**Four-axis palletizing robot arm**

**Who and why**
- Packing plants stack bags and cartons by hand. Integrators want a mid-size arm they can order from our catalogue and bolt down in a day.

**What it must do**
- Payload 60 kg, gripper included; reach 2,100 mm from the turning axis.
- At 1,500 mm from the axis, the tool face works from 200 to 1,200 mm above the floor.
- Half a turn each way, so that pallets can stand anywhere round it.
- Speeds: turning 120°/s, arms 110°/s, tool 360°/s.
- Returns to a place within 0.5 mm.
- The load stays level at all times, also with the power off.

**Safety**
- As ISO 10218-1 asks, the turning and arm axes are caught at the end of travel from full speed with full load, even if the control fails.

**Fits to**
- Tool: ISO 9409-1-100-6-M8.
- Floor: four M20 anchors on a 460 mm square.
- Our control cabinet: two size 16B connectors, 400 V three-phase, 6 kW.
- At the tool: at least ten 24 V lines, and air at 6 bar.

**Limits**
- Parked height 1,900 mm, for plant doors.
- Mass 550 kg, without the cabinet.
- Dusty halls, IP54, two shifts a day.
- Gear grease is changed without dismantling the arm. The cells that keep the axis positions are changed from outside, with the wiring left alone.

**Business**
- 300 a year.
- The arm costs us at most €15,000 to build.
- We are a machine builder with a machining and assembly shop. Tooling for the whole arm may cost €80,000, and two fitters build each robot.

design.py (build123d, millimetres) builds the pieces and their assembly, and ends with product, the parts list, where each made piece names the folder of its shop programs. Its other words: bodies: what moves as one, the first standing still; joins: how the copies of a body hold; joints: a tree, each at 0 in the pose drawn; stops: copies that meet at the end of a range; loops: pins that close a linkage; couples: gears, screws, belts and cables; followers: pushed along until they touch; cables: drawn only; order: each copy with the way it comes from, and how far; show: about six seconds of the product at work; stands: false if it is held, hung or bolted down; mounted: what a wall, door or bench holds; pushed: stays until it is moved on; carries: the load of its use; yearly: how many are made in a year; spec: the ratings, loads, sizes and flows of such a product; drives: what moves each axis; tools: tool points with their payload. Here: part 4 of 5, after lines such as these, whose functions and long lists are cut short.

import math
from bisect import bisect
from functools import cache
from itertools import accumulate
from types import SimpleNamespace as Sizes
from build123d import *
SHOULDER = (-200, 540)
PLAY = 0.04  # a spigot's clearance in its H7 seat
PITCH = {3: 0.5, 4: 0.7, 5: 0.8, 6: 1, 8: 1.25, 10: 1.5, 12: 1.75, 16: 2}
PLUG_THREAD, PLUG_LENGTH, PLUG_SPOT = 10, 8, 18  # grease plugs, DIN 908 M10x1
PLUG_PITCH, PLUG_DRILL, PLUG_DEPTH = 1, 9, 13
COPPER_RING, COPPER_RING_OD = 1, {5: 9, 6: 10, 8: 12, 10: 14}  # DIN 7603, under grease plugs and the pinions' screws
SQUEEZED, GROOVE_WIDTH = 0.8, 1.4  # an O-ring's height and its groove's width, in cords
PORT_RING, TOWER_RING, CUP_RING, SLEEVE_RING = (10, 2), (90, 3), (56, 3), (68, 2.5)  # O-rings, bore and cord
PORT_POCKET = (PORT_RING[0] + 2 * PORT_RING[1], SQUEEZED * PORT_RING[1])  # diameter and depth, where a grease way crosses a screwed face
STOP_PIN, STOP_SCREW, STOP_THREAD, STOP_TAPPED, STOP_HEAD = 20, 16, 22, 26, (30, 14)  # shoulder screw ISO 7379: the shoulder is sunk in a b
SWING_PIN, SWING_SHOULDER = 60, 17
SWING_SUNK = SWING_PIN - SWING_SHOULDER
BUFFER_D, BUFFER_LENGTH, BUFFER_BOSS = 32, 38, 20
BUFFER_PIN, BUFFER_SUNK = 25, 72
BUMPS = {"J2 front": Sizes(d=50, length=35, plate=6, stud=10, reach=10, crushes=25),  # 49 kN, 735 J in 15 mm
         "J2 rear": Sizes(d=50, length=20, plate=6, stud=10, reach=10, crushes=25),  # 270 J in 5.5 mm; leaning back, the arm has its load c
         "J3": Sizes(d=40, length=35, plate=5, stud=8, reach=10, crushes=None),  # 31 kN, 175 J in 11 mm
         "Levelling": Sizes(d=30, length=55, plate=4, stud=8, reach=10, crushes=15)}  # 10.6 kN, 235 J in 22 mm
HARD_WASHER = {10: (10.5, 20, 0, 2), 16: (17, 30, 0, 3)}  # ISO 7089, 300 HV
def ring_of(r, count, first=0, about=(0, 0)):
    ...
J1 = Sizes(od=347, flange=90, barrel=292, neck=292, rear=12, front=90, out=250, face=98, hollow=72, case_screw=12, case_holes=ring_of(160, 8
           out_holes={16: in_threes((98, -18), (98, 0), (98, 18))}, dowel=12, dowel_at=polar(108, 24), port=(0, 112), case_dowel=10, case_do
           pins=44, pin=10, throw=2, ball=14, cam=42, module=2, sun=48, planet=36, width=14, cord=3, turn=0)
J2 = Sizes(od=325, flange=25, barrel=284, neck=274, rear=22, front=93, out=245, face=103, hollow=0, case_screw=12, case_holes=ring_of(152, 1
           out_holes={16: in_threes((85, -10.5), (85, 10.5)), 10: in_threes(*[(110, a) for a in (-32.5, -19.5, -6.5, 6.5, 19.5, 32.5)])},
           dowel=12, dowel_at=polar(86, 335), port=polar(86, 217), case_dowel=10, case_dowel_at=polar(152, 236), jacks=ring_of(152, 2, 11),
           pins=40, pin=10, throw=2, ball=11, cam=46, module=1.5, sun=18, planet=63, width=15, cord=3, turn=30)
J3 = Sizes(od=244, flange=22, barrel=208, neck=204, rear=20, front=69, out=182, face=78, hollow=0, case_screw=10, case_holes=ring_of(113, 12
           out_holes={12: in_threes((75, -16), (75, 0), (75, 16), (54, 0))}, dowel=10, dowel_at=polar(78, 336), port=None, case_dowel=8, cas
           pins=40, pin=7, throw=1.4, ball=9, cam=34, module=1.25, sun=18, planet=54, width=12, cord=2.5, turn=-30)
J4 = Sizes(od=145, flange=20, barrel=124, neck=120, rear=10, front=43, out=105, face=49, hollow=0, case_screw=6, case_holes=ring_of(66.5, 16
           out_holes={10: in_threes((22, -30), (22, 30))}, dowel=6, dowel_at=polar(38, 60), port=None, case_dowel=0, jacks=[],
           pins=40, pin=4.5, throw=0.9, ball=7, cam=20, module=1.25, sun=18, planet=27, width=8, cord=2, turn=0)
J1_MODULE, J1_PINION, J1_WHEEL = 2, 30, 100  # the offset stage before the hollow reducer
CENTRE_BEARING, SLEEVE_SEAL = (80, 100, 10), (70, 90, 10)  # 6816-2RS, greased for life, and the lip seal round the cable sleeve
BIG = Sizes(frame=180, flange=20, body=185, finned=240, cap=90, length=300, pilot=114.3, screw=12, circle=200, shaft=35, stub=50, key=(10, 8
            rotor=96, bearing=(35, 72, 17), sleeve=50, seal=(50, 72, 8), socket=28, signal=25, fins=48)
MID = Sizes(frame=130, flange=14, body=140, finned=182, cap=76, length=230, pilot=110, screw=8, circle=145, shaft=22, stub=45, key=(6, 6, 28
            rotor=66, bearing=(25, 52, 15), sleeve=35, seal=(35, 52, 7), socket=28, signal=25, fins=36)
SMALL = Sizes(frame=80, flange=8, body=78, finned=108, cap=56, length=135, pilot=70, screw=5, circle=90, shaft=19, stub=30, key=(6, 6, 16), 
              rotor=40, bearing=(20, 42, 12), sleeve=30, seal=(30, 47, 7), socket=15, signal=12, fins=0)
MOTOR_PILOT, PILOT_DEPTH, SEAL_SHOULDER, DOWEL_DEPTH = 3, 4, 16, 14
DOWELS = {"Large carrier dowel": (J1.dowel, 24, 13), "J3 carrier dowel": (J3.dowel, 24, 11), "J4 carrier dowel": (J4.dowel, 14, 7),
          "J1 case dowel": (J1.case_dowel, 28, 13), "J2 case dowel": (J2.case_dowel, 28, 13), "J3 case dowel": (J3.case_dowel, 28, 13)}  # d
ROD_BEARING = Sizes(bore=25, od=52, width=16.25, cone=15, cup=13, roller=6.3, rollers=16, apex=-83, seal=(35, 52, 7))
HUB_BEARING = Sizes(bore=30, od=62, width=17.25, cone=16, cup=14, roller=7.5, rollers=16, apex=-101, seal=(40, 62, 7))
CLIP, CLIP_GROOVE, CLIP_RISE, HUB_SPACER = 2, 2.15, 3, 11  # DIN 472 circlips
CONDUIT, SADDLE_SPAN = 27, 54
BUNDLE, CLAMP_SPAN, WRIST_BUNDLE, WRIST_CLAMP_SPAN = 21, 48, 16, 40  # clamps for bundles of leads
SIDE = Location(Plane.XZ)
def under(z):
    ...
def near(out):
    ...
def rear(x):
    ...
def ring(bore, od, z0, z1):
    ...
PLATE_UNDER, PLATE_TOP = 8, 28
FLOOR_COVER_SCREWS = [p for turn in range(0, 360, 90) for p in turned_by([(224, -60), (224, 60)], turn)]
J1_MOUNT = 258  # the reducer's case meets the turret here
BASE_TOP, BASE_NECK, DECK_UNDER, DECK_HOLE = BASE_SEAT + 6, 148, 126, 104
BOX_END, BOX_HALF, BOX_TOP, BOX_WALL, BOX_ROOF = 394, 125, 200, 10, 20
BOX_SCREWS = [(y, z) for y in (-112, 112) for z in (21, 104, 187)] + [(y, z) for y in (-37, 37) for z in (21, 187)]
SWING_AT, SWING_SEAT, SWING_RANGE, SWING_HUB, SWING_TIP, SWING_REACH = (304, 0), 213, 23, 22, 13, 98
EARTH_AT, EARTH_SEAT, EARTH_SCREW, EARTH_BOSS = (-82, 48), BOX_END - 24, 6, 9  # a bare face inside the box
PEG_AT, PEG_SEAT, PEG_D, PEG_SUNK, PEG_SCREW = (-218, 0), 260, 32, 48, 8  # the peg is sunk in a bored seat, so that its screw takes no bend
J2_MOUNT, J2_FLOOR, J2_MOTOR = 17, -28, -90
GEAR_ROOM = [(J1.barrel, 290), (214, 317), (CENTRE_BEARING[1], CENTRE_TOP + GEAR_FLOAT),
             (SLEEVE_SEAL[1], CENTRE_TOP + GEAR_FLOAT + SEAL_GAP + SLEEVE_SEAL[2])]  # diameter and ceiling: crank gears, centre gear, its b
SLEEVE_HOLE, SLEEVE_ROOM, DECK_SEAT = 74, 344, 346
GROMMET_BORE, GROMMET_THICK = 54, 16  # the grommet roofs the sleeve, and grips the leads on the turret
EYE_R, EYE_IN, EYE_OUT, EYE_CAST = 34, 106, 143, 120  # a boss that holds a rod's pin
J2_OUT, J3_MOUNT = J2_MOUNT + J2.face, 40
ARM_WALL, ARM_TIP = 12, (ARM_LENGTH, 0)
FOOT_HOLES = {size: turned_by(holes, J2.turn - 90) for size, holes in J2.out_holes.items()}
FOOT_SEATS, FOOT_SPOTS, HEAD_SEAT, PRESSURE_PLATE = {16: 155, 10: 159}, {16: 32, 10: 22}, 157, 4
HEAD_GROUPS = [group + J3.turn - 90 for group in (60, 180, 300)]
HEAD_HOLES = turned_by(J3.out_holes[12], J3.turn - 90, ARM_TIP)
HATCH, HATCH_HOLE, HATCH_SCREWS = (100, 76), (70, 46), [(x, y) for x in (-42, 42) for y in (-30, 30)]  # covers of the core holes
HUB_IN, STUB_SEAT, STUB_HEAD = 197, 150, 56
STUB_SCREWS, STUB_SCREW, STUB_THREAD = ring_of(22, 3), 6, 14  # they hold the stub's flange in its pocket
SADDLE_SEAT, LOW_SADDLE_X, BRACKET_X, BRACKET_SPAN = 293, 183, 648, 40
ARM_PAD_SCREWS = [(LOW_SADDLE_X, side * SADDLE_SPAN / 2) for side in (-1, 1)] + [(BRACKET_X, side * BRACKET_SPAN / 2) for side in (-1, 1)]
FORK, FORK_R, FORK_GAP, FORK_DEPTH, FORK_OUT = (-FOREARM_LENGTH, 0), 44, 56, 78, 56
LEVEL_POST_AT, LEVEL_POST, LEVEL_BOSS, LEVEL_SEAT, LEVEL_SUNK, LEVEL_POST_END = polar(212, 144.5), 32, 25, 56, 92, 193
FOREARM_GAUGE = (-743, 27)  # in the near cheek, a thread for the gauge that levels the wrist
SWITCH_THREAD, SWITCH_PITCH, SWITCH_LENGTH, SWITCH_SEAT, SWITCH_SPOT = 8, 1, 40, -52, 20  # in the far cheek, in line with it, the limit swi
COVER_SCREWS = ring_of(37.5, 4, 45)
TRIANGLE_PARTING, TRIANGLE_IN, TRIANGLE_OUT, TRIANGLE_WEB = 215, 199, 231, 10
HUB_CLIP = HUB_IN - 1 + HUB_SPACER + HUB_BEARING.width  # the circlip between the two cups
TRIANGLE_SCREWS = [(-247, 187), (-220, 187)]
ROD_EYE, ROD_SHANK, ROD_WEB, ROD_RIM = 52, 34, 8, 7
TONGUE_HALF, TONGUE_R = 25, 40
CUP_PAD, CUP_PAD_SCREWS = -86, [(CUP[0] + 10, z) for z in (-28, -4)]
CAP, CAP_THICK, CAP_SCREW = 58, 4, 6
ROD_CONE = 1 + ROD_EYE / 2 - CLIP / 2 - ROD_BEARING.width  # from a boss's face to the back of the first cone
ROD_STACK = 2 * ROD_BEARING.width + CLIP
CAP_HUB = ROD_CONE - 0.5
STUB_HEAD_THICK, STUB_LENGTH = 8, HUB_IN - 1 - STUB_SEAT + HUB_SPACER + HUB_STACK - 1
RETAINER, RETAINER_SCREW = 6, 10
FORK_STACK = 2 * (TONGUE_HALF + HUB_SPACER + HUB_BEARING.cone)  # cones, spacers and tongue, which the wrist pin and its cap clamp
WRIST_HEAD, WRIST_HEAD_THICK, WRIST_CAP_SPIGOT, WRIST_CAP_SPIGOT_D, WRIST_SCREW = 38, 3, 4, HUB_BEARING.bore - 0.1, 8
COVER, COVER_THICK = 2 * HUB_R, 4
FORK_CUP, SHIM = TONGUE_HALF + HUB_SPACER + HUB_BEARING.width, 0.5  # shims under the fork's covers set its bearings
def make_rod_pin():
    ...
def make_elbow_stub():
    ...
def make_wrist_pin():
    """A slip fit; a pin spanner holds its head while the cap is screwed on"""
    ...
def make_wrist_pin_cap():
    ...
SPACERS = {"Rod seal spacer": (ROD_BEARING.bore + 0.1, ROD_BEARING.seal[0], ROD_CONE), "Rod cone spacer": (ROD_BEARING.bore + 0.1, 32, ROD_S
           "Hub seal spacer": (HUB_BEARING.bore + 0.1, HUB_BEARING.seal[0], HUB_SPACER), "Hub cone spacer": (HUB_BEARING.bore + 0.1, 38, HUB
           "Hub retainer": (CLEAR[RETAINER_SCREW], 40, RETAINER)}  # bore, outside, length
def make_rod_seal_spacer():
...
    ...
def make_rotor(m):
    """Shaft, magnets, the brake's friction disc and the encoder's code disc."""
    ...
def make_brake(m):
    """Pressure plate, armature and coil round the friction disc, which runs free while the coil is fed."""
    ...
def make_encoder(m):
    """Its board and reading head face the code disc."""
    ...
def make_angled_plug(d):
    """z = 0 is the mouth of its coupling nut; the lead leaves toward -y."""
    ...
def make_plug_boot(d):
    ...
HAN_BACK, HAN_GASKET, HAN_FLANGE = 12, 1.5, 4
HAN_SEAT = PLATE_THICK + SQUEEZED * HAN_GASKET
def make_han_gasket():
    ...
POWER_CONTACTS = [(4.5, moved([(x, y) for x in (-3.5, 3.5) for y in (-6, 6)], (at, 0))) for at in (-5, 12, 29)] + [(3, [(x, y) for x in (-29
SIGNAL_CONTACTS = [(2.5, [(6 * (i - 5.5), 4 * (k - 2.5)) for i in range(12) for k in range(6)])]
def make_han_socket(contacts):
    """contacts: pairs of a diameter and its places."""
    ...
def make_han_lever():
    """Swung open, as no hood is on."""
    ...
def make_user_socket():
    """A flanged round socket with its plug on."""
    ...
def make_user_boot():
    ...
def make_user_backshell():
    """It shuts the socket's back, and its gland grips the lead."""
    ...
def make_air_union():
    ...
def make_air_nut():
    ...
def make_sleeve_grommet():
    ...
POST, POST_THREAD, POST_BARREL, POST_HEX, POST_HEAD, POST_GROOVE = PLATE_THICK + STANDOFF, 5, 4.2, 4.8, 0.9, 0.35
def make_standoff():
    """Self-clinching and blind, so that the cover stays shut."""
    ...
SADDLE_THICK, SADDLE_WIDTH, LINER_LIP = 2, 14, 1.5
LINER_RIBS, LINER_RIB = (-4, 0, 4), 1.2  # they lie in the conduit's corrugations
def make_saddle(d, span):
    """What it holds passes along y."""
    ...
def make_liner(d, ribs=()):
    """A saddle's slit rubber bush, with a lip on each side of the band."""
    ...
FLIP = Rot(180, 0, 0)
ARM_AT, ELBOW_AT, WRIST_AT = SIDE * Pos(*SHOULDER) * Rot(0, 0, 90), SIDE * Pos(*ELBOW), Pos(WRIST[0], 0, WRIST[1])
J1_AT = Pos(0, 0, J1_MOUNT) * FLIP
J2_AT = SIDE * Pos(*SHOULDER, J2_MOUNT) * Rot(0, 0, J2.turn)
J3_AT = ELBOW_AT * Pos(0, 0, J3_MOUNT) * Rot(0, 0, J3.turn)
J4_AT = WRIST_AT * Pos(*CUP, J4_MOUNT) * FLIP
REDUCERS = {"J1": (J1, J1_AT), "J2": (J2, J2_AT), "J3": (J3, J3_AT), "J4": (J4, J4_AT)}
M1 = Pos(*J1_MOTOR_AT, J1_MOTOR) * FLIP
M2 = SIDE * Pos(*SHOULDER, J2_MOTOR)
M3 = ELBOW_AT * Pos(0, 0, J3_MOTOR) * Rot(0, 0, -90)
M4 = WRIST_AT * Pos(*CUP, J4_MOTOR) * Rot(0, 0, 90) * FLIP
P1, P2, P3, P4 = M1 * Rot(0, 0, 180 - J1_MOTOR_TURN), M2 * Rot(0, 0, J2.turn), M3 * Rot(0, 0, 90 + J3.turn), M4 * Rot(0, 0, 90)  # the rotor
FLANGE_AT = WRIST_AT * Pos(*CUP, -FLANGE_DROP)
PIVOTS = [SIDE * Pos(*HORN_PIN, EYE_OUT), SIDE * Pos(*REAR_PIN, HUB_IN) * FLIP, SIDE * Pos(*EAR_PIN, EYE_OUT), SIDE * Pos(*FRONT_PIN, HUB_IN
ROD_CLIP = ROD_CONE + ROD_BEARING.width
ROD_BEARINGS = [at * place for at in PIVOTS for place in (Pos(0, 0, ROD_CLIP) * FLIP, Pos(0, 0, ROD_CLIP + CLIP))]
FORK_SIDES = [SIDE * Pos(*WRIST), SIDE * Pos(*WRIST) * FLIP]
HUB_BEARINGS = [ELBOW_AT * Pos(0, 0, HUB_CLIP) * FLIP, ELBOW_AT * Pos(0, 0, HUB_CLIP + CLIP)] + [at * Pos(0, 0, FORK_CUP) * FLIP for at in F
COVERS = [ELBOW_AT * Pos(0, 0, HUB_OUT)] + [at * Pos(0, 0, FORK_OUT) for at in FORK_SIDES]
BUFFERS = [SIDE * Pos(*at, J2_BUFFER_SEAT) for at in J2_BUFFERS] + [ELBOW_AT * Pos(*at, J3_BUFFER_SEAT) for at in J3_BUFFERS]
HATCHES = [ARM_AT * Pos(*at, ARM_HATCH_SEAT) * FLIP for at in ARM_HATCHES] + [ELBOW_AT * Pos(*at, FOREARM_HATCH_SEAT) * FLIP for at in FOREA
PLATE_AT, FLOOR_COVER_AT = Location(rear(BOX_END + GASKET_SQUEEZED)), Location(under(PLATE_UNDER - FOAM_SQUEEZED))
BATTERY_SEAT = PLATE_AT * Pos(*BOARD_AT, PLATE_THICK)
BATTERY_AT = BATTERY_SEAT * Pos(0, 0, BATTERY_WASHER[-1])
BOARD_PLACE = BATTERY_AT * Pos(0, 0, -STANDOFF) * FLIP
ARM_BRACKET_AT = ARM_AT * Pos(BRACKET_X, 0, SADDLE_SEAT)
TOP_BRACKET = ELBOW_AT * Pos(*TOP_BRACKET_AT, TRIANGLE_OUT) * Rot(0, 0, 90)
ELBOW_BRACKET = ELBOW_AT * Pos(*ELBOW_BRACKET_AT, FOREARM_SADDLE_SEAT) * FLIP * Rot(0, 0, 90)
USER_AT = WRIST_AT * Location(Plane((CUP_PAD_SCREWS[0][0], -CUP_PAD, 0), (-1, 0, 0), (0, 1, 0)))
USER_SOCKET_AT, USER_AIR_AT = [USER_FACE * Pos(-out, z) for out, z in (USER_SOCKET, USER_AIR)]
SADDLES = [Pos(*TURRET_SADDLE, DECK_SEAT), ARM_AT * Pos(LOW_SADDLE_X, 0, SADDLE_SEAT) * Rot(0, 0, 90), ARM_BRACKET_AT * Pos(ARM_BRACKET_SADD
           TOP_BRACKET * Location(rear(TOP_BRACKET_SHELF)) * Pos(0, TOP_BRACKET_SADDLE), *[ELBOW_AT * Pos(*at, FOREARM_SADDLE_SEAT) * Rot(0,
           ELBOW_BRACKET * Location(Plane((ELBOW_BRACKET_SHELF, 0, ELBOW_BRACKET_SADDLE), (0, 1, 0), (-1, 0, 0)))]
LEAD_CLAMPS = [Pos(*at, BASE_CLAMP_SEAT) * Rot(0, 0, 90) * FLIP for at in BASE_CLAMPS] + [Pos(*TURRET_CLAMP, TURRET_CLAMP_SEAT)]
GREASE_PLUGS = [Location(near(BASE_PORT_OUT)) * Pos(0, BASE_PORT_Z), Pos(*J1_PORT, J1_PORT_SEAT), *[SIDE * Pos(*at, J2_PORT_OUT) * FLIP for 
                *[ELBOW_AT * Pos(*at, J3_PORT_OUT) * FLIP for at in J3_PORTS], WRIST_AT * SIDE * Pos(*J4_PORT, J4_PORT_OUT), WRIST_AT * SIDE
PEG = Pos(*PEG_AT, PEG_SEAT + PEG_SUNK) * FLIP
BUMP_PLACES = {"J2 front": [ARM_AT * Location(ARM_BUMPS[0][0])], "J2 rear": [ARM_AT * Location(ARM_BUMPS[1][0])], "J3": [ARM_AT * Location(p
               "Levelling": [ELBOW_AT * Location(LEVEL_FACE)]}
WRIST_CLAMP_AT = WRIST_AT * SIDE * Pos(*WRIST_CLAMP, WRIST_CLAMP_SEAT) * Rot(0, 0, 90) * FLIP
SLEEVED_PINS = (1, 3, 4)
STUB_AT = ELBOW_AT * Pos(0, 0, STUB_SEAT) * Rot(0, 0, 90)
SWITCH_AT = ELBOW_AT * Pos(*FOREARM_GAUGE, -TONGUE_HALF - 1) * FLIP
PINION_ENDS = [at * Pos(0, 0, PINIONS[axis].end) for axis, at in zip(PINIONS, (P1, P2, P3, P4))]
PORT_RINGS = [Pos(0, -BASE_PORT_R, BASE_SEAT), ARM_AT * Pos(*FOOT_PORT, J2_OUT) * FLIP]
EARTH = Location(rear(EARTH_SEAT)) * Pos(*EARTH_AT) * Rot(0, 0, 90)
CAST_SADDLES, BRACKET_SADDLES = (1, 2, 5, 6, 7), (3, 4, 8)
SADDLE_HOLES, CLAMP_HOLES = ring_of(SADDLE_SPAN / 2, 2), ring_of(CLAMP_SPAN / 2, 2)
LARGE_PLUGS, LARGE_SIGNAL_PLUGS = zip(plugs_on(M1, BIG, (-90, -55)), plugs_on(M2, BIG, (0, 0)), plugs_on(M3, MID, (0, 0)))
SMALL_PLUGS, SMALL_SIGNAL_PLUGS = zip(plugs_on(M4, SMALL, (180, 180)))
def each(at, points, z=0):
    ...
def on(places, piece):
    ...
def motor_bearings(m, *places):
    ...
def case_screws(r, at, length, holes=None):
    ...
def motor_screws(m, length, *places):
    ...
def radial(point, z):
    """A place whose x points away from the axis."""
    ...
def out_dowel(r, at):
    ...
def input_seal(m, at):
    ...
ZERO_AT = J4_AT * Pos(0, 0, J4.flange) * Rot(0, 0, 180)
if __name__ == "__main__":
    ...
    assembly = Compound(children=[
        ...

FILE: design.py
        *on([at * Pos(0, 0, PORT_RING[1] / 2 - PORT_POCKET[1]) for at in PORT_RINGS], make_round_ring(*PORT_RING)),  # Port O-ring
        Pos(0, 0, SLEEVE_ROOM) * make_sleeve_grommet(),  # Sleeve grommet-1
        Pos(0, 0, GEAR_ROOM[3][1]) * FLIP * make_lip_seal(*SLEEVE_SEAL),  # Sleeve seal-1
        *case_screws(J1, J1_AT, 110),  # J1 case screw
        *case_screws(J2, J2_AT, 45),  # J2 case screw
        *case_screws(J3, J3_AT, 40),  # J3 case screw
        *case_screws(J4, J4_AT, 30, [p for p in J4.case_holes if p[1] < 60]),  # J4 case screw
        *on(each(J1_AT, J1.out_holes[16], J1_MOUNT - DECK_UNDER - 2), make_cap_screw(16, 55)),  # J1 carrier screw
        *on(each(ARM_AT, FOOT_HOLES[16], FOOT_SEATS[16]), ring(*HARD_WASHER[16])),  # J2 large washer
        *on(each(ARM_AT, FOOT_HOLES[10], FOOT_SEATS[10]), ring(*HARD_WASHER[10])),  # J2 small washer
        *on([ARM_AT * Pos(*ARM_TIP, HEAD_SEAT) * Rot(0, 0, turn) for turn in HEAD_GROUPS], make_pressure_plate()),  # Pressure plate
        *on(each(ARM_AT, FOOT_HOLES[16], FOOT_SEATS[16] + HARD_WASHER[16][-1]), make_cap_screw(16, 60)),  # J2 large carrier screw
        *on(each(ARM_AT, FOOT_HOLES[10], FOOT_SEATS[10] + HARD_WASHER[10][-1]), make_cap_screw(10, 55)),  # J2 small carrier screw
        *on(each(ARM_AT, HEAD_HOLES, HEAD_SEAT + PRESSURE_PLATE), make_cap_screw(12, 60)),  # J3 carrier screw
        *on([p * FLIP for p in each(FLANGE_AT, J4.out_holes[FLANGE_SCREW], FLANGE_SCREW_SEAT)], make_cap_screw(FLANGE_SCREW, 20)),  # J4 carrier screw
        *on([out_dowel(J1, J1_AT), out_dowel(J2, J2_AT)], make_dowel("Large carrier dowel")),  # Large carrier dowel
        out_dowel(J3, J3_AT) * make_dowel("J3 carrier dowel"),  # J3 carrier dowel-1
        out_dowel(J4, J4_AT) * make_dowel("J4 carrier dowel"),  # J4 carrier dowel-1
        J1_AT * radial(J1.case_dowel_at, -DOWEL_DEPTH) * make_dowel("J1 case dowel"),  # J1 case dowel-1
        SIDE * Pos(*SHOULDER) * radial(J2.case_dowel_at, J2_MOUNT - DOWEL_DEPTH) * make_dowel("J2 case dowel"),  # J2 case dowel-1
        ELBOW_AT * radial(J3.case_dowel_at, J3_MOUNT - DOWEL_DEPTH) * make_dowel("J3 case dowel"),  # J3 case dowel-1
        *on([M1, M2], make_servo_housing(BIG)),  # Large servo housing
        *on([M1, M2], make_stator(BIG)),  # Large servo stator
        *on([M1, M2], make_brake(BIG)),  # Large servo brake
        *on([M1, M2], make_encoder(BIG)),  # Large servo encoder
        *on([P1, P2], make_rotor(BIG)),  # Large servo rotor
        *on([P1, P2], make_key(BIG)),  # Large servo key
        *on(motor_bearings(BIG, M1, M2), make_outer_ring(*BIG.bearing)),  # Large servo outer ring
        *on(motor_bearings(BIG, M1, M2), make_inner_ring(*BIG.bearing)),  # Large servo inner ring
        M3 * make_servo_housing(MID),  # Elbow servo housing-1
        M3 * make_stator(MID),  # Elbow servo stator-1
        M3 * make_brake(MID),  # Elbow servo brake-1
        M3 * make_encoder(MID),  # Elbow servo encoder-1
        P3 * make_rotor(MID),  # Elbow servo rotor-1
        P3 * make_key(MID),  # Elbow servo key-1
        *on(motor_bearings(MID, M3), make_outer_ring(*MID.bearing)),  # Elbow servo outer ring
        *on(motor_bearings(MID, M3), make_inner_ring(*MID.bearing)),  # Elbow servo inner ring
        M4 * make_servo_housing(SMALL),  # Wrist servo housing-1
        M4 * make_stator(SMALL),  # Wrist servo stator-1
        M4 * make_brake(SMALL),  # Wrist servo brake-1
        M4 * make_encoder(SMALL),  # Wrist servo encoder-1
        P4 * make_rotor(SMALL),  # Wrist servo rotor-1
        P4 * make_key(SMALL),  # Wrist servo key-1
        *on(motor_bearings(SMALL, M4), make_outer_ring(*SMALL.bearing)),  # Wrist servo outer ring
        *on(motor_bearings(SMALL, M4), make_inner_ring(*SMALL.bearing)),  # Wrist servo inner ring
        P1 * make_j1_pinion(),  # J1 pinion-1
        P2 * make_j2_pinion(),  # J2 pinion-1
        P3 * make_j3_pinion(),  # J3 pinion-1
        P4 * make_j4_pinion(),  # J4 pinion-1
        PINION_ENDS[0] * Pos(0, 0, COPPER_RING) * make_cap_screw(BIG.end, 60),  # J1 pinion screw-1
        PINION_ENDS[1] * Pos(0, 0, COPPER_RING) * make_cap_screw(BIG.end, 50),  # J2 pinion screw-1
        PINION_ENDS[2] * Pos(0, 0, COPPER_RING) * make_cap_screw(MID.end, 45),  # J3 pinion screw-1
        PINION_ENDS[3] * Pos(0, 0, COPPER_RING) * make_cap_screw(SMALL.end, 35),  # J4 pinion screw-1
        PINION_ENDS[0] * make_copper_ring(BIG.end),  # J1 pinion ring-1
        PINION_ENDS[1] * make_copper_ring(BIG.end),  # J2 pinion ring-1
        PINION_ENDS[2] * make_copper_ring(MID.end),  # J3 pinion ring-1
        PINION_ENDS[3] * make_copper_ring(SMALL.end),  # J4 pinion ring-1
        input_seal(BIG, M2),  # J2 input seal-1
        input_seal(MID, M3),  # J3 input seal-1
        input_seal(SMALL, M4),  # J4 input seal-1
        *motor_screws(BIG, 40, M1, M2),  # Large servo screw
        *motor_screws(MID, 25, M3),  # Elbow servo screw
        *motor_screws(SMALL, 16, M4),  # Wrist servo screw
        *on(LARGE_PLUGS, make_angled_plug(BIG.socket)),  # Large plug
        *on(LARGE_PLUGS, make_plug_boot(BIG.socket)),  # Large plug boot
        *on(LARGE_SIGNAL_PLUGS, make_angled_plug(BIG.signal)),  # Large signal plug
        *on(LARGE_SIGNAL_PLUGS, make_plug_boot(BIG.signal)),  # Large signal plug boot
        *on(SMALL_PLUGS, make_angled_plug(SMALL.socket)),  # Small plug
        *on(SMALL_PLUGS, make_plug_boot(SMALL.socket)),  # Small plug boot
        *on(SMALL_SIGNAL_PLUGS, make_angled_plug(SMALL.signal)),  # Small signal plug
        *on(SMALL_SIGNAL_PLUGS, make_plug_boot(SMALL.signal)),  # Small signal plug boot
        *on([at * Pos(0, 0, COPPER_RING) for at in GREASE_PLUGS], make_grease_plug()),  # Grease plug
        *on(GREASE_PLUGS, make_copper_ring(PLUG_THREAD)),  # Plug ring
        *on([at * Pos(0, 0, EYE_IN - EYE_OUT) for at in PIVOTS], make_rod_pin()),  # Rod pin
        *on(PIVOTS, make_rod_seal_spacer()),  # Rod seal spacer
        *on([at * Pos(0, 0, ROD_CONE + ROD_BEARING.cone) for at in PIVOTS], make_rod_cone_spacer()),  # Rod cone spacer
        *on(ROD_BEARINGS, make_bearing_cup(ROD_BEARING)),  # Rod bearing cup
        *on(ROD_BEARINGS, make_bearing_cone(ROD_BEARING)),  # Rod bearing cone
        *on([at * Pos(0, 0, ROD_CLIP) for at in PIVOTS], make_circlip(ROD_BEARING.od)),  # Rod circlip
        *on([at * place for at in PIVOTS for place in (Pos(0, 0, 2), Pos(0, 0, ROD_EYE) * FLIP)], make_lip_seal(*ROD_BEARING.seal)),  # Rod seal
        *on([at * Pos(0, 0, ROD_CONE + ROD_STACK) for at in PIVOTS], make_pin_cap()),  # Pin cap
        *on([at * Pos(0, 0, ROD_CONE + ROD_STACK + CAP_HUB + CAP_THICK) for at in PIVOTS], make_sunk_screw(CAP_SCREW, 20)),  # Pin cap screw
        STUB_AT * make_elbow_stub(),  # Elbow stub-1
        *on([p * FLIP for p in each(STUB_AT, STUB_SCREWS, -STUB_HEAD_THICK)], make_cap_screw(STUB_SCREW, 20)),  # Stub screw
        FORK_SIDES[0] * Pos(0, 0, -FORK_STACK / 2) * make_wrist_pin(),  # Wrist pin-1
        FORK_SIDES[0] * Pos(0, 0, FORK_STACK / 2) * make_wrist_pin_cap(),  # Wrist pin cap-1
        FORK_SIDES[0] * Pos(0, 0, FORK_STACK / 2 + WRIST_HEAD_THICK) * make_sunk_screw(WRIST_SCREW, 25),  # Wrist pin screw-1
        SWITCH_AT * make_limit_switch(),  # Limit switch-1
        ELBOW_AT * Pos(*FOREARM_GAUGE, SWITCH_SEAT) * FLIP * make_switch_nut(),  # Limit switch nut-1
        *on([ELBOW_AT * Pos(0, 0, HUB_IN - 1)] + [at * Pos(0, 0, TONGUE_HALF) for at in FORK_SIDES], make_hub_seal_spacer()),  # Hub seal spacer
        *on([ELBOW_AT * Pos(0, 0, HUB_IN + 1)] + [at * Pos(0, 0, FORK_GAP / 2 + 0.5) for at in FORK_SIDES], make_lip_seal(*HUB_BEARING.seal)),  # Hub seal
        *on(HUB_BEARINGS, make_bearing_cup(HUB_BEARING)),  # Hub bearing cup
        *on(HUB_BEARINGS, make_bearing_cone(HUB_BEARING)),  # Hub bearing cone
        ELBOW_AT * Pos(0, 0, HUB_CLIP) * make_circlip(HUB_BEARING.od),  # Hub circlip-1
        ELBOW_AT * Pos(0, 0, HUB_CLIP - HUB_BEARING.width + HUB_BEARING.cone) * make_hub_cone_spacer(),  # Hub cone spacer-1
        ELBOW_AT * Pos(0, 0, HUB_CLIP + CLIP + HUB_BEARING.width) * make_hub_retainer(),  # Hub retainer-1
        ELBOW_AT * Pos(0, 0, HUB_CLIP + CLIP + HUB_BEARING.width + RETAINER) * make_cap_screw(RETAINER_SCREW, 25),  # Hub retainer screw-1
        *on([at * Pos(0, 0, FORK_CUP) for at in FORK_SIDES], make_shim()),  # Fork shim
        *on(COVERS, make_bearing_cover()),  # Bearing cover
        *on([p for at in COVERS for p in each(at, COVER_SCREWS, COVER_THICK)], make_sunk_screw(4, 10)),  # Bearing cover screw
        *on([BUFFERS[k - 1] for k in SLEEVED_PINS], make_buffer()),  # Buffer
        *on([at * Pos(0, 0, -BUFFER_SUNK) for at in BUFFERS], make_buffer_pin()),  # Buffer pin
        ELBOW_AT * Pos(*LEVEL_POST_AT, LEVEL_SEAT - LEVEL_SUNK) * make_levelling_post(),  # Levelling post-1
        *on(BUMP_PLACES["J2 front"], make_bump_foot(BUMPS["J2 front"])),  # J2 front bump foot
        *on(BUMP_PLACES["J2 front"], make_bump_stop(BUMPS["J2 front"])),  # J2 front bump stop
        *on(BUMP_PLACES["J2 front"], make_bump_plate(BUMPS["J2 front"])),  # J2 front bump plate
        *on(BUMP_PLACES["J2 rear"], make_bump_foot(BUMPS["J2 rear"])),  # J2 rear bump foot
        *on(BUMP_PLACES["J2 rear"], make_bump_stop(BUMPS["J2 rear"])),  # J2 rear bump stop
        *on(BUMP_PLACES["J2 rear"], make_bump_plate(BUMPS["J2 rear"])),  # J2 rear bump plate
        *on(BUMP_PLACES["J3"], make_bump_foot(BUMPS["J3"])),  # J3 bump foot
        *on(BUMP_PLACES["J3"], make_bump_stop(BUMPS["J3"])),  # J3 bump stop
        *on(BUMP_PLACES["J3"], make_bump_plate(BUMPS["J3"])),  # J3 bump plate
        *on(BUMP_PLACES["Levelling"], make_bump_foot(BUMPS["Levelling"])),  # Levelling bump foot
        *on(BUMP_PLACES["Levelling"], make_bump_stop(BUMPS["Levelling"])),  # Levelling bump stop
        *on(BUMP_PLACES["Levelling"], make_bump_plate(BUMPS["Levelling"])),  # Levelling bump plate
        PEG * Pos(0, 0, PEG_LENGTH - PEG_HEAD_ROOM) * make_cap_screw(PEG_SCREW, 90),  # Stop screw-1
        PEG * make_stop_peg(),  # Stop peg-1
        Pos(*SWING_AT, SWING_SEAT) * make_swinging_stop(),  # Swinging stop-1
        Pos(*SWING_AT, SWING_SEAT - SWING_SUNK) * make_shoulder_screw(SWING_PIN),  # Shoulder screw-1
        ZERO_AT * make_zero_block(),  # Zero block-1
        *on(each(ZERO_AT, ZERO_HOLES, ZERO_WING), make_cap_screw(J4.case_screw, 45)),  # Zero block screw
        FLANGE_AT * Location(near(FLANGE_FLAT)) * make_zero_pointer(),  # Zero pointer-1
        *on(each(FLANGE_AT * Location(near(FLANGE_FLAT)), POINTER_SCREWS, POINTER_THICK), make_sunk_screw(4, 12)),  # Pointer screw
        *on(HATCHES, make_hatch()),  # Hatch
        *on([p for at in HATCHES for p in each(at, HATCH_SCREWS, HATCH_THICK)], make_cap_screw(4, 8)),  # Hatch screw
        Location(under(PLATE_UNDER)) * make_floor_gasket(),  # Floor gasket-1
        *on(each(Location(under(PLATE_UNDER)), FLOOR_COVER_SCREWS), ring(*THICK_WASHER)),  # Floor washer
        FLOOR_COVER_AT * make_floor_cover(),  # Floor cover-1
        *on(each(FLOOR_COVER_AT, FLOOR_COVER_SCREWS, HATCH_THICK), make_button_screw(12)),  # Floor screw
        Location(rear(BOX_END)) * make_plate_gasket(),  # Plate gasket-1
        *on(each(Location(rear(BOX_END)), BOX_SCREWS), ring(*WASHER)),  # Gasket washer
        EARTH * make_earth_terminal(),  # Earth terminal-1
        EARTH * Pos(0, 0, TERMINAL_THICK) * ring(*WASHER),  # Earth washer-1
        EARTH * Pos(0, 0, TERMINAL_THICK + WASHER[-1]) * make_cap_screw(EARTH_SCREW, 12),  # Earth screw-1
        PLATE_AT * make_connector_plate(),  # Connector plate-1
        PLATE_AT * Pos(*HAN_AT[0], HAN_SEAT) * make_han_socket(POWER_CONTACTS),  # Base socket-1
        PLATE_AT * Pos(*HAN_AT[0], PLATE_THICK) * make_han_gasket(),  # Base socket gasket-1
        PLATE_AT * Pos(*HAN_AT[0], HAN_SEAT) * make_han_lever(),  # Base socket lever-1
        PLATE_AT * Pos(*HAN_AT[1], HAN_SEAT) * make_han_socket(SIGNAL_CONTACTS),  # Signal socket-1
        PLATE_AT * Pos(*HAN_AT[1], PLATE_THICK) * make_han_gasket(),  # Signal socket gasket-1
        PLATE_AT * Pos(*HAN_AT[1], HAN_SEAT) * make_han_lever(),  # Signal socket lever-1
        *on(each(PLATE_AT, SOCKET_THREADS, HAN_SEAT + HAN_FLANGE), make_cap_screw(4, 10)),  # Socket screw
        BATTERY_SEAT * make_battery_gasket(),  # Battery gasket-1
        *on(each(BATTERY_SEAT, BATTERY_SCREWS), ring(*BATTERY_WASHER)),  # Battery washer
        BATTERY_AT * make_battery_cover(),  # Battery cover-1
        *on(each(BATTERY_AT, BATTERY_SCREWS, PLATE_THICK), make_cap_screw(4, 10)),  # Battery cover screw
        *on([p * FLIP for p in each(BATTERY_AT, BOARD_HOLES, PLATE_THICK)], make_standoff()),  # Stand-off
        BOARD_PLACE * make_battery_board(),  # Battery board-1
        *on([p * FLIP for p in each(BATTERY_AT, BOARD_HOLES, -STANDOFF - BOARD_THICK)] + each(USER_SOCKET_AT, USER_SCREWS, 3), make_cap_screw(3, 6)),  # Screw M3
        PLATE_AT * Pos(*BASE_AIR, PLATE_THICK + SQUEEZED * AIR_RING[1] / 2) * make_round_ring(*AIR_RING),  # Air union O-ring-1
        *on([PLATE_AT * Pos(*BASE_AIR, PLATE_THICK), USER_AIR_AT], make_air_union()),  # Air union
        *on([PLATE_AT * Pos(*BASE_AIR) * FLIP, USER_AIR_AT * Pos(0, 0, -SHEET) * FLIP], make_air_nut()),  # Air union nut
        ARM_BRACKET_AT * make_arm_bracket(),  # Arm bracket-1
        TOP_BRACKET * make_top_bracket(),  # Top bracket-1
        ELBOW_BRACKET * make_elbow_bracket(),  # Elbow bracket-1
        USER_AT * make_user_plate(),  # User plate-1
        USER_SOCKET_AT * make_user_socket(),  # User socket-1
        USER_SOCKET_AT * make_user_boot(),  # User socket boot-1
        USER_SOCKET_AT * make_user_backshell(),  # User socket backshell-1
        *on(each(PLATE_AT, BOX_SCREWS, PLATE_THICK) + each(ARM_AT, ARM_PAD_SCREWS[2:], SADDLE_SEAT + SHEET) + each(ELBOW_AT, TRIANGLE_SCREWS, TRIANGLE_OUT + SHEET)
            + each(USER_AT, [(0, z) for _, z in CUP_PAD_SCREWS], SHEET) + each(ELBOW_BRACKET, ELBOW_BRACKET_HOLES, SHEET), make_cap_screw(5, 12)),  # Plate screw
        *on(SADDLES, make_saddle(CONDUIT, SADDLE_SPAN)),  # Saddle
        *on(SADDLES, make_liner(CONDUIT, LINER_RIBS)),  # Saddle liner
        *on([p for k in CAST_SADDLES for p in each(SADDLES[k - 1], SADDLE_HOLES, SADDLE_THICK)], make_cap_screw(5, 10)),  # Saddle screw
        *on([p for k in BRACKET_SADDLES for p in each(SADDLES[k - 1], SADDLE_HOLES, SADDLE_THICK)], make_cap_screw(5, 12)),  # Saddle bolt
        *on([p * FLIP for k in BRACKET_SADDLES for p in each(SADDLES[k - 1], SADDLE_HOLES, -SHEET)], make_lock_nut()),  # Saddle nut
        *on(LEAD_CLAMPS, make_saddle(BUNDLE, CLAMP_SPAN)),  # Lead clamp
        *on(LEAD_CLAMPS, make_liner(BUNDLE)),  # Lead clamp liner
        *on([p for at in LEAD_CLAMPS for p in each(at, CLAMP_HOLES, SADDLE_THICK)], make_cap_screw(5, 10)),  # Lead clamp screw
        WRIST_CLAMP_AT * make_saddle(WRIST_BUNDLE, WRIST_CLAMP_SPAN),  # Wrist clamp-1
        WRIST_CLAMP_AT * make_liner(WRIST_BUNDLE),  # Wrist clamp liner-1

        *on(each(WRIST_CLAMP_AT, ring_of(WRIST_CLAMP_SPAN / 2, 2), SADDLE_THICK), make_cap_screw(5, 10)),  # Wrist clamp screw
    ])


# ---- The product
def spot(at, *point):
    return [round(v, 3) for v in (at * Pos(*point)).position]


def way(at, *direction):
    return [round(b - a, 3) + 0.0 for a, b in zip(at.position, (at * Pos(*(direction or (0, 0, 1)))).position)]


def back(at):
    return way(at, 0, 0, -1)


def nos(name, first, last=None):
    """The copies name-first to name-last."""
    return [f"{name}-{k}" for k in range(first, (last or first) + 1)]


def ones(*names, k=1):
    return [f"{name}-{k}" for name in names]


YELLOW, BLACK_PAINT, BLACK_STEEL = "#e6c51e paint", "#2b2b2d paint", "blackened steel"
IRON, LIGHT, SHAFT_STEEL, GEAR_STEEL, SHEET_STEEL = "ductile iron", "aluminium A356", "alloy steel 42CrMo4", "case-hardening steel 16MnCr5", "steel DC01"
# Base and turret hold the end stops of J1 and J2, and are of EN-GJS-500-7, which takes their blows.
MADE = {"Base": (IRON, YELLOW), "Turret": (IRON, YELLOW), **{name: (LIGHT, YELLOW) for name in ("Lower arm", "Forearm", "Triangle", "Rear rod", "Upper link", "Wrist housing")},
        **{f"{axis} pinion": (GEAR_STEEL, "ground steel") for axis in REDUCERS}, **{name: (SHAFT_STEEL, BLACK_STEEL) for name in ("Rod pin", "Elbow stub", "Wrist pin", "Stop peg", "Buffer pin")},
        "Levelling post": (SHAFT_STEEL, YELLOW), "Swinging stop": ("mild steel S235", BLACK_STEEL), "Battery gasket": ("rubber EPDM", "black rubber"),
        **{name: ("steel C45", BLACK_STEEL) for name in (*SPACERS, "Pin cap", "Wrist pin cap", "Tool flange", "Cable sleeve", "Zero block")}, "Pressure plate": ("wear steel 450 HB", YELLOW),
        "Zero pointer": ("mild steel S235", BLACK_STEEL), "Bearing cover": ("aluminium 6061-T6", YELLOW), "Battery board": ("FR4", "green plastic"), "Plate gasket": ("rubber EPDM", "black rubber"), "Floor gasket": ("foam", "black rubber"),
        **{name: (SHEET_STEEL, BLACK_PAINT) for name in ("Connector plate", "Battery cover", "Floor cover", "Hatch", "Arm bracket", "Top bracket", "Elbow bracket", "User plate")}}
PIECES = {name: {"folder": name.lower().replace(" ", "_"), "material": material, "finish": finish} for name, (material, finish) in MADE.items()}


def buy(name, bought, finish, material, grams, **more):
    PIECES[name] = {"bought": bought, "finish": finish, "material": material, "grams": grams, **more}


def thread(size, start, end, male=False, pitch=None):
    return {"male": male, "d": size, "pitch": pitch or PITCH[size], "from": list(start), "to": list(end)}


# The screws of reducers, servos and stops are of class 12.9.
# All screws but the earth screw and those with a lock nut go in with thread-locker, which also seals the through holes, and is not listed as a join
for name, (size, finish) in {
        "Sleeve screw": ("M5x16", None), "J1 case screw": ("M12x110", YELLOW), "J2 case screw": ("M12x45", YELLOW), "J3 case screw": ("M10x40", YELLOW), "J4 case screw": ("M6x30", YELLOW),
        "J1 carrier screw": ("M16x55", None), "J2 large carrier screw": ("M16x60", YELLOW), "J2 small carrier screw": ("M10x55", YELLOW), "J3 carrier screw": ("M12x60", YELLOW), "J4 carrier screw": ("M10x20", None),
        "J1 pinion screw": ("M8x60", None), "J2 pinion screw": ("M8x50", None), "J3 pinion screw": ("M6x45", None), "J4 pinion screw": ("M5x35", None),
        "Large servo screw": ("M12x40", None), "Elbow servo screw": ("M8x25", None), "Wrist servo screw": ("M5x16", None), "Hub retainer screw": ("M10x25", None), "Stop screw": ("M8x90", None),
        "Zero block screw": ("M6x45", YELLOW), "Hatch screw": ("M4x8", None), "Socket screw": ("M4x10", None), "Screw M3": ("M3x6", "zinc steel"), "Plate screw": ("M5x12", None), "Saddle screw": ("M5x10", None),
        "Saddle bolt": ("M5x12", None), "Lead clamp screw": ("M5x10", None), "Wrist clamp screw": ("M5x10", None), "Battery cover screw": ("M4x10", None), "Stub screw": ("M6x20", None), "Earth screw": ("M6x12", "zinc steel")}.items():
    PIECES[name] = {"bought": f"ISO4762 {size}", "finish": finish or BLACK_STEEL}
for name, (bought, finish) in {
        "Pin cap screw": ("ISO10642 M6x20", BLACK_STEEL), "Bearing cover screw": ("ISO10642 M4x10", YELLOW), "Pointer screw": ("ISO10642 M4x12", BLACK_STEEL), "Wrist pin screw": ("ISO10642 M8x25", BLACK_STEEL),
        "J2 large washer": ("ISO7089 M16", YELLOW), "J2 small washer": ("ISO7089 M10", YELLOW),
        "Floor screw": ("ISO7380 M5x12", "zinc steel"), "Saddle nut": ("ISO7040 M5", "zinc steel"), "Gasket washer": ("ISO7089 M6", "zinc steel"), "Earth washer": ("ISO7089 M6", "zinc steel")}.items():
    PIECES[name] = {"bought": bought, "finish": finish}
for name, (d, length, shank) in DOWELS.items():
    buy(name, f"diamond locating pin {d} x {length}, hardened, shank p6 x {shank}, head {d - PLAY:g}", BLACK_STEEL if "case" in name else "ground steel", "tool steel O1", round(0.0078 * make_dowel(name).volume, 1))

RING_STEEL, NBR = "bearing steel 100Cr6", "rubber NBR"
# The reducers have catalogue flanges and spigots (320E: 325, 284, 245; 110E: 244, 208, 182; 20E: 145, 124, 105), and crank gears cut to order for the pinions drawn.
for axis, size, grams in (("J1", "200C hollow", (22000, 18000, 1000, 5300, 500)), ("J2", "320E", (9500, 19500, 1450, 4600, 380)), ("J3", "110E", (3900, 7000, 560, 1900, 200)), ("J4", "20E", (1500, 1700, 120, 450, 70))):
    r, unit = REDUCERS[axis][0], f"two-stage cycloidal reducer {size}, ratio {ratio(REDUCERS[axis][0]):g}"
    holes = [thread(size, (*p, r.face), (*p, r.face - out_thread(size))) for size, points in r.out_holes.items() for p in points] + [thread(5, (*p, r.face), (*p, r.face - 12)) for p in SLEEVE_SCREWS if r.hollow]
    buy(f"{axis} reducer case", unit, YELLOW, "ductile iron", grams[0])
    buy(f"{axis} reducer carrier", unit, "ground steel", "ductile iron", grams[1], threads=holes)
    buy(f"{axis} crank", unit, "ground steel", GEAR_STEEL, grams[2])
    buy(f"{axis} cycloid disc", unit, "ground steel", RING_STEEL, grams[3])
    buy(f"{axis} main bearing", unit, "chrome", RING_STEEL, grams[4])
    buy(f"{axis} output seal", unit, "black rubber", NBR, round(r.out / 5))
    PIECES[f"{axis} O-ring"] = {"bought": f"ORING {int(groove_at(r)[0])}x{r.cord:g}", "finish": "black rubber", "material": NBR}
for name, size in (("Sleeve O-ring", SLEEVE_RING), ("J1 servo O-ring", TOWER_RING), ("J4 servo O-ring", CUP_RING), ("Port O-ring", PORT_RING), ("Air union O-ring", AIR_RING)):
    PIECES[name] = {"bought": "ORING {:g}x{:g}".format(*size), "finish": "black rubber", "material": NBR}
for name, size in [("Plug ring", PLUG_THREAD)] + [(f"{axis} pinion ring", p.motor.end) for axis, p in PINIONS.items()]:
    buy(name, f"flat sealing ring DIN 7603 {size} x {COPPER_RING_OD[size]} x {COPPER_RING}, copper, for M{size}", "copper", "copper", round(0.0089 * make_copper_ring(size).volume, 1))
for name, grams in (("J1 centre gear", 3800), ("Centre bearing outer ring", 90), ("Centre bearing inner ring", 60)):
    buy(name, PIECES["J1 crank"]["bought"], "ground steel", GEAR_STEEL if "gear" in name else RING_STEEL, grams)

SERVO_PARTS = ("housing", "stator", "brake", "encoder")
for size, m, rating, grams in (("Large", BIG, "4.5 kW 21.5 N m 2000 rpm (3000 at most) 400 V 10 A, brake 50 N m", (5500, 9500, 2400, 80, 5900, 180, 110)), ("Elbow", MID, "2.5 kW 12 N m 2000 rpm (3000 at most) 400 V 6 A, brake 20 N m", (2400, 4500, 1200, 70, 2500, 80, 50)),
                               ("Wrist", SMALL, "750 W 2.39 N m 3000 rpm (4500 at most) 400 V 2 A, brake 3 N m", (700, 1100, 400, 40, 650, 40, 30))):
    unit = f"AC servo motor, {m.frame} frame, {rating}, with 24 V spring brake, shaft seal, thermal switch and 23-bit absolute encoder"
    sockets = [thread(d, (x + long, 0, z), (x + long - 0.45 * d, 0, z), True, 1) for d, x, z, long in servo_inside(m).sockets]
    buy(f"{size} servo housing", unit, BLACK_PAINT, "aluminium A380", grams[0], threads=sockets)
    buy(f"{size} servo stator", unit, "copper", "electrical steel M270-35A", grams[1])
    buy(f"{size} servo brake", unit, "zinc steel", "steel C45", grams[2])
    buy(f"{size} servo encoder", unit, "green plastic", "FR4", grams[3])
    buy(f"{size} servo rotor", unit, "ground steel", "steel C45", grams[4], threads=[thread(m.end, (0, 0, m.stub), (0, 0, m.stub - 2.4 * m.end))])
    buy(f"{size} servo outer ring", unit, "ground steel", RING_STEEL, grams[5])
    buy(f"{size} servo inner ring", unit, "ground steel", RING_STEEL, grams[6])
    buy(f"{size} servo key", "parallel key DIN6885 A {} x {} x {}".format(*m.key), "ground steel", "steel C45", round(math.prod(m.key) * 0.0075))
for name, d, rating, grams in (("Large plug", BIG.socket, "4 power and 2 brake pins, 630 V 40 A", 110), ("Large signal plug", BIG.signal, "17 pins, screened, 125 V 3 A", 80),
                               ("Small plug", SMALL.socket, "4 power and 2 brake pins, 630 V 10 A", 25), ("Small signal plug", SMALL.signal, "8 pins, screened, 30 V 2 A", 15)):
    unit = f"angled circular plug M{d}x1, keyed, {rating}, with boot"
    buy(name, unit, BLACK_PAINT, "aluminium A380", grams, threads=[thread(d, (0, 0, 0), (0, 0, 0.45 * d), pitch=1)])
    buy(f"{name} boot", unit, "#77776f plastic", "PA6", grams // 10)
for name, size in (("Sleeve seal", SLEEVE_SEAL), ("J2 input seal", BIG.seal), ("J3 input seal", MID.seal), ("J4 input seal", SMALL.seal), ("Rod seal", ROD_BEARING.seal), ("Hub seal", HUB_BEARING.seal)):
    buy(name, "rotary shaft seal {} x {} x {}, type A, nbr".format(*size), "black rubber", NBR, round(size[1] * size[2] / 20))
for name, b, number, grams in (("Rod", ROD_BEARING, 30205, 50), ("Hub", HUB_BEARING, 30206, 80)):
    for part, share in (("cup", 1), ("cone", 2)):
        buy(f"{name} bearing {part}", f"taper roller bearing {number}, {b.bore} x {b.od} x {b.width}", "ground steel", RING_STEEL, grams * share)
    buy(f"{name} circlip", f"bore circlip DIN 472 {b.od} x {CLIP}, groove {b.od + CLIP_RISE} x {CLIP_GROOVE}", BLACK_STEEL, "spring steel", 9, flexible=True)
buy("Grease plug", "screw plug DIN908 M10x1, steel, hexagon socket 5", YELLOW, "mild steel S235", 8, threads=[thread(PLUG_THREAD, (0, 0, 0), (0, 0, -PLUG_LENGTH), True, PLUG_PITCH)])
buy("Buffer", f"polyurethane bump stop sleeve {BUFFER_D} x {BUFFER_LENGTH}, for a pin of {BUFFER_PIN}, 95 Shore A", "#f1f083 plastic", "TPU", 15)
for name, b in BUMPS.items():
    core, finish, material, density = (f"pre-crushed aluminium honeycomb of {b.crushes} MPa", "aluminium", "aluminium 5052-H32", 0.0005) if b.crushes else ("polyurethane 95 Shore A", "#f1f083 plastic", "TPU", 0.0012)
    unit = f"bump stop {b.d} x {b.length}, {core} bonded between steel plates, stud M{b.stud} x {b.reach}"
    buy(f"{name} bump foot", unit, "zinc steel", "mild steel S235", round(0.0078 * make_bump_foot(b).volume), threads=[thread(b.stud, (0, 0, 0), (0, 0, -b.reach), True)])
    buy(f"{name} bump stop", unit, finish, material, round(density * make_bump_stop(b).volume))
    buy(f"{name} bump plate", unit, "zinc steel", "mild steel S235", round(0.0078 * make_bump_plate(b).volume))
buy("Shoulder screw", f"shoulder screw {STOP_PIN} x {SWING_PIN}, M{STOP_SCREW}, ISO 7379, 12.9", BLACK_STEEL, SHAFT_STEEL, 250, threads=[thread(STOP_SCREW, (0, 0, 0), (0, 0, -STOP_THREAD), True)])
buy("Limit switch", "inductive safety sensor M8x1 x 40, flush, 2 mm on all metals, 24 V 0.1 A, two outputs that open on approach", "nickel", "brass C360", 12,
    threads=[thread(SWITCH_THREAD, (0, 0, SWITCH_LENGTH), (0, 0, 0), True, SWITCH_PITCH)])
buy("Limit switch nut", "lock nut M8x1, 13 across flats", "nickel", "brass C360", 3, threads=[thread(SWITCH_THREAD, (0, 0, 0), (0, 0, 4), pitch=SWITCH_PITCH)])
buy("Fork shim", f"shim ring 50 x {HUB_BEARING.od} x {SHIM}, steel, DIN 988", "ground steel", "spring steel", 4)
buy("Floor washer", "thick washer DIN 7349 M5, 5.3 x 15 x 2", "zinc steel", "mild steel S235", 2.4)
buy("Earth terminal", "bare crimp ring terminal M6, 4-6 mm2", "tin", "copper", 2)
for name, insert in (("Base socket", "modular insert, 12 poles of 690 V 40 A, 8 of 400 V 16 A and earth"), ("Signal socket", "crimp insert, 72 poles and earth, 250 V 10 A")):
    for part, finish, material, grams in (("", "#8d9094 paint", "aluminium A380", 220), (" lever", "zinc steel", "stainless steel 304", 40), (" gasket", "black rubber", NBR, 3)):
        buy(name + part, f"heavy-duty connector size 16B, bulkhead housing with flange gasket, locking lever and coded {insert}", finish, material, grams)
for name, finish, material, grams in (("User socket", "nickel", "brass C360", 150), ("User socket boot", "black plastic", "PA6", 6), ("User socket backshell", "black plastic", "PA6", 8)):
    buy(name, "circular flange socket size 18, 12 pins, keyed, 24 V 3 A, with its sealed backshell, plug and boot", finish, material, grams)
buy("Air union", "push-in bulkhead union M14x1, 6 mm tube, 10 bar", "nickel", "brass C360", 40, threads=[thread(14, (0, 0, 0), (0, 0, -22), True, 1)])
buy("Stand-off", f"self-clinching standoff M3 x {POST}, blind, steel", "zinc steel", "mild steel S235", 1.1, threads=[thread(3, (0, 0, POST), (0, 0, POST - POST_THREAD))])
buy("Air union nut", "lock nut M14x1, 19 across flats", "nickel", "brass C360", 6, threads=[thread(14, (0, 0, 0), (0, 0, 5), pitch=1)])
buy("Battery washer", f"steel spacer washer {BATTERY_WASHER[0]} x {BATTERY_WASHER[1]} x {GASKET_SQUEEZED}", "zinc steel", "mild steel S235", 0.6)
buy("Sleeve grommet", f"slit multi-cable grommet for a bore of {GROMMET_BORE}, with retaining bead, eleven holes", "black rubber", NBR, 40)
for name, held, finish, grams in (("Saddle", f"corrugated conduit of {CONDUIT}", "zinc steel", (22, 6)), ("Lead clamp", f"a cable bundle of {BUNDLE}", "black plastic", (19, 4)),
                                  ("Wrist clamp", f"a cable bundle of {WRIST_BUNDLE}", "black plastic", (15, 3))):
    unit = f"two-hole saddle clamp with slit rubber liner, for {held} mm"
    buy(name, unit, finish, "galvanised steel DX51D", grams[0])
    buy(f"{name} liner", unit, "black rubber", "rubber EPDM", grams[1])


def fixed_half(axis):
    return ones(f"{axis} reducer case", f"{axis} output seal", f"{axis} O-ring") + nos(f"{axis} main bearing", 1, 2)


def servo_case(size, k=1):
    return ones(*[f"{size} servo {part}" for part in SERVO_PARTS], k=k) + nos(f"{size} servo outer ring", 2 * k - 1, 2 * k)


def servo_rotor(size, k=1):
    return nos(f"{size} servo rotor", k) + nos(f"{size} servo inner ring", 2 * k - 1, 2 * k)


def pin_set(k):
    return ones("Rod pin", "Rod seal spacer", "Rod cone spacer", "Pin cap", "Pin cap screw", k=k) + nos("Rod bearing cone", 2 * k - 1, 2 * k)


def eye_set(k):
    return nos("Rod circlip", k) + nos("Rod bearing cup", 2 * k - 1, 2 * k) + nos("Rod seal", 2 * k - 1, 2 * k)


def saddle_fixings(k):
    """The screws of a saddle, and their nuts where it sits on a sheet bracket."""
    saddles, names = (BRACKET_SADDLES, ("Saddle bolt", "Saddle nut")) if k in BRACKET_SADDLES else (CAST_SADDLES, ("Saddle screw",))
    return [nos(name, 2 * saddles.index(k) + 1, 2 * saddles.index(k) + 2) for name in names]


def saddle_set(first, last):
    return nos("Saddle", first, last) + nos("Saddle liner", first, last) + [copy for k in range(first, last + 1) for copies in saddle_fixings(k) for copy in copies]


def bump_set(name, k=1):
    return ones(*[f"{name} bump {part}" for part in ("foot", "stop", "plate")], k=k)


def plug_set(first, last=None):
    return nos("Plug ring", first, last) + nos("Grease plug", first, last)


def servo_plugs(size, k):
    return ones(f"{size} plug", f"{size} plug boot", f"{size} signal plug", f"{size} signal plug boot", k=k)


SERVOS = {"J1": ("Large", 1, P1), "J2": ("Large", 2, P2), "J3": ("Elbow", 1, P3), "J4": ("Wrist", 1, P4)}
CASE_ON, CARRIER_ON = {"J1": "turret", "J2": "turret", "J3": "forearm", "J4": "wrist"}, {"J1": "base", "J2": "lower arm", "J3": "lower arm", "J4": "flange"}
BODIES = {
    "base": ones("Base", "J1 reducer carrier"),
    "turret": ones("Turret", "Sleeve seal", "Sleeve grommet", "J2 input seal", "J1 case dowel", "J2 case dowel", "Stop peg", "Stop screw", "J1 servo O-ring") + nos("Centre bearing outer ring", 2) + fixed_half("J1") + fixed_half("J2") + nos("J1 case screw", 1, 8) + nos("J2 case screw", 1, 16)
    + servo_case("Large") + servo_case("Large", 2) + nos("Large servo screw", 1, 8) + servo_plugs("Large", 1) + servo_plugs("Large", 2) + plug_set(2, 4) + pin_set(1) + nos("Buffer", 1) + nos("Buffer pin", 1, 2)
    + saddle_set(1, 1) + ones("Lead clamp", "Lead clamp liner", k=3) + nos("Lead clamp screw", 5, 6),
    "lower arm": ones("Lower arm", "J2 reducer carrier", "J3 reducer carrier", "J3 carrier dowel", "Elbow stub", "Hub seal spacer", "Hub cone spacer", "Hub retainer", "Hub retainer screw", "Arm bracket") + nos("Large carrier dowel", 2)
    + nos("J2 large carrier screw", 1, 6) + nos("J2 small carrier screw", 1, 18) + nos("J3 carrier screw", 1, 12) + nos("Hub bearing cone", 1, 2) + plug_set(5) + nos("Port O-ring", 2) + nos("Hatch", 1, 2) + nos("Hatch screw", 1, 8)
    + nos("J2 large washer", 1, 6) + nos("J2 small washer", 1, 18) + nos("Pressure plate", 1, 3) + nos("Stub screw", 1, 3) + nos("Plate screw", 11, 12) + saddle_set(2, 3)
    + bump_set("J2 front") + bump_set("J2 rear") + bump_set("J3") + bump_set("J3", 2),
    "forearm": ones("Forearm", "J3 input seal", "J3 case dowel") + fixed_half("J3") + nos("J3 case screw", 1, 12) + servo_case("Elbow") + nos("Elbow servo screw", 1, 4) + servo_plugs("Large", 3) + plug_set(6, 7) + nos("Fork shim", 1, 2)
    + nos("Hub seal", 2, 3) + nos("Hub bearing cup", 3, 4) + nos("Bearing cover", 2, 3) + nos("Bearing cover screw", 5, 12) + nos("Buffer", 2, 3) + nos("Buffer pin", 3, 4) + nos("Hatch", 3, 4) + nos("Hatch screw", 9, 16) + saddle_set(5, 8)
    + ones("Elbow bracket", "Limit switch", "Limit switch nut", "Levelling post") + nos("Plate screw", 17, 18),
    "triangle": ones("Triangle", "Hub seal", "Hub circlip", "Bearing cover", "Top bracket") + nos("Hub bearing cup", 1, 2) + nos("Bearing cover screw", 1, 4) + pin_set(2) + pin_set(4) + nos("Plate screw", 13, 14) + saddle_set(4, 4)
    + bump_set("Levelling"),
    "rear rod": ones("Rear rod") + eye_set(1) + eye_set(2),
    "upper link": ones("Upper link") + eye_set(3) + eye_set(4),
    "wrist": ones("Wrist housing", "Wrist pin", "Wrist pin cap", "Wrist pin screw", "J4 input seal", "Zero block", "User plate", "User socket", "User socket boot") + ones("Air union", "Air union nut", k=2) + fixed_half("J4") + nos("J4 case screw", 1, 14)
    + nos("Zero block screw", 1, 2) + servo_case("Wrist") + nos("Wrist servo screw", 1, 4) + servo_plugs("Small", 1) + plug_set(8, 9) + pin_set(3) + nos("Hub seal spacer", 2, 3)
    + nos("Hub bearing cone", 3, 4) + nos("Plate screw", 15, 16) + nos("Screw M3", 5, 8) + ones("J4 servo O-ring", "User socket backshell", "Wrist clamp", "Wrist clamp liner") + nos("Wrist clamp screw", 1, 2),
    "flange": ones("Tool flange", "J4 reducer carrier", "J4 carrier dowel", "Zero pointer") + nos("J4 carrier screw", 1, 6) + nos("Pointer screw", 1, 2),
    "swinging stop": ones("Swinging stop"),
    "centre gear": ones("J1 centre gear") + nos("Centre bearing inner ring", 1, 2)}


def hinge(name, on_body, moves, at, axis=None, **more):
    return {"name": name, "type": "hinge", "on": on_body, "moves": moves, "at": spot(at, 0, 0, 0), "axis": axis or way(at), **more}


# The bump stops meet the buffers just past the ranges of J2 and J3; the rear rod's eye leaves the lower arm no more than 40 degrees backward.
# J2 and J3 limit each other: the controller also keeps the forearm between 15 degrees above level and 120 below, which a range can't say
# At 18 degrees above level the limit switch in the fork opens the stop circuit, whatever the encoders say; at 19 the levelling post meets its bump stop.
JOINTS = [hinge("J1", "base", "turret", J1_AT, [0, 0, 1], range=[-180, 180]),
          hinge("J2", "turret", "lower arm", J2_AT, range=[-38, 90], after={"J3": -25}),
          hinge("J3", "lower arm", "forearm", J3_AT, [0, 1, 0], range=[-55, 80], after={"J2": 65}),
          hinge("triangle pivot", "lower arm", "triangle", ELBOW_AT * Pos(0, 0, HUB_CLIP)),
          hinge("rod pivot", "turret", "rear rod", PIVOTS[0] * Pos(0, 0, ROD_CLIP)),
          hinge("wrist pivot", "forearm", "wrist", FORK_SIDES[0]),
          hinge("link pivot", "triangle", "upper link", PIVOTS[3] * Pos(0, 0, ROD_CLIP)),
          hinge("J4", "wrist", "flange", J4_AT, range=[-360, 360]),
          hinge("stop swing", "base", "swinging stop", Pos(*SWING_AT, SWING_SEAT), range=[-SWING_RANGE, SWING_RANGE]),
          hinge("centre gear", "turret", "centre gear", J1_AT)]
COUPLES = [{"follows": "centre gear", "drive": "J1", "ratio": ratio(J1), "between": ["J1 centre gear-1", "J1 crank-1"], "unit": True},
           {"follows": "J1 rotor", "drive": "centre gear", "ratio": -J1_WHEEL / J1_PINION, "between": ["J1 pinion-1", "J1 centre gear-1"]}]
for axis, (r, at) in REDUCERS.items():
    size, k, rotor_at = SERVOS[axis]
    BODIES[f"{axis} rotor"] = servo_rotor(size, k) + nos(f"{size} servo key", k) + ones(f"{axis} pinion", f"{axis} pinion ring", f"{axis} pinion screw")
    JOINTS.append(hinge(f"{axis} rotor", CASE_ON[axis], f"{axis} rotor", rotor_at))
    for i, crank in enumerate(inside(r).cranks, 1):
        BODIES[f"{axis} crank {i}"] = nos(f"{axis} crank", i)
        JOINTS.append(hinge(f"{axis} crank {i}", CARRIER_ON[axis], f"{axis} crank {i}", at * Pos(*crank)))
        COUPLES.append({"follows": f"{axis} crank {i}", "drive": f"{axis} disc 1", "ratio": -1, "between": [f"{axis} crank-{i}", f"{axis} cycloid disc-1"], "unit": True})
    for i, side in ((1, 1), (2, -1)):
        BODIES[f"{axis} disc {i}"] = nos(f"{axis} cycloid disc", i)
        JOINTS.append(hinge(f"{axis} disc {i}", f"{axis} crank 1", f"{axis} disc {i}", at * Pos(inside(r).cranks[0][0] + side * r.throw, 0, inside(r).discs[i - 1])))
        COUPLES.append({"follows": f"{axis} disc {i}", "drive": axis, "ratio": r.pins, "between": [f"{axis} cycloid disc-{i}", f"{axis} reducer case-1"], "unit": True})
    if not r.hollow:
        COUPLES.append({"follows": f"{axis} rotor", "drive": f"{axis} crank 1", "ratio": -ratio(r) / r.pins, "between": [f"{axis} pinion-1", f"{axis} crank-1"]})

JOINS = [[a, b, "press"] for a, b in [
    ("Sleeve seal-1", "Turret-1"), ("Sleeve grommet-1", "Turret-1"), ("J2 input seal-1", "Turret-1"), ("J3 input seal-1", "Forearm-1"), ("J4 input seal-1", "Wrist housing-1"),
    ("Large carrier dowel-1", "J1 reducer carrier-1"), ("Large carrier dowel-2", "J2 reducer carrier-1"), ("J3 carrier dowel-1", "J3 reducer carrier-1"), ("J4 carrier dowel-1", "J4 reducer carrier-1"),
    ("J1 case dowel-1", "Turret-1"), ("J2 case dowel-1", "Turret-1"), ("J3 case dowel-1", "Forearm-1"), *[(post, "Battery cover-1") for post in nos("Stand-off", 1, 4)],
    *[(f"Rod {part}-{k}", "Rear rod-1" if k < 5 else "Upper link-1") for part in ("bearing cup", "seal") for k in range(1, 9)],
    *[(f"Hub bearing cup-{k}", "Triangle-1") for k in (1, 2)], *[(f"Hub seal-{k}", "Triangle-1" if k < 2 else "Forearm-1") for k in range(1, 4)],
    *[(f"Buffer pin-{k}", "Turret-1" if k < 3 else "Forearm-1") for k in range(1, 5)], *[(f"Buffer-{k}", f"Buffer pin-{pin}") for k, pin in enumerate(SLEEVED_PINS, 1)], ("Levelling post-1", "Forearm-1")]]

# ---- Order of assembly
UP, DOWN, NEAR, FAR, FRONT, REAR = [0, 0, 1], [0, 0, -1], [0, -1, 0], [0, 1, 0], [-1, 0, 0], [1, 0, 0]


def put(copies, side=None, travel=60):
    return {"put": copies} | ({"from": side, "travel": travel} if side else {})


def group(name, *steps):
    return {"group": name, "steps": list(steps)}
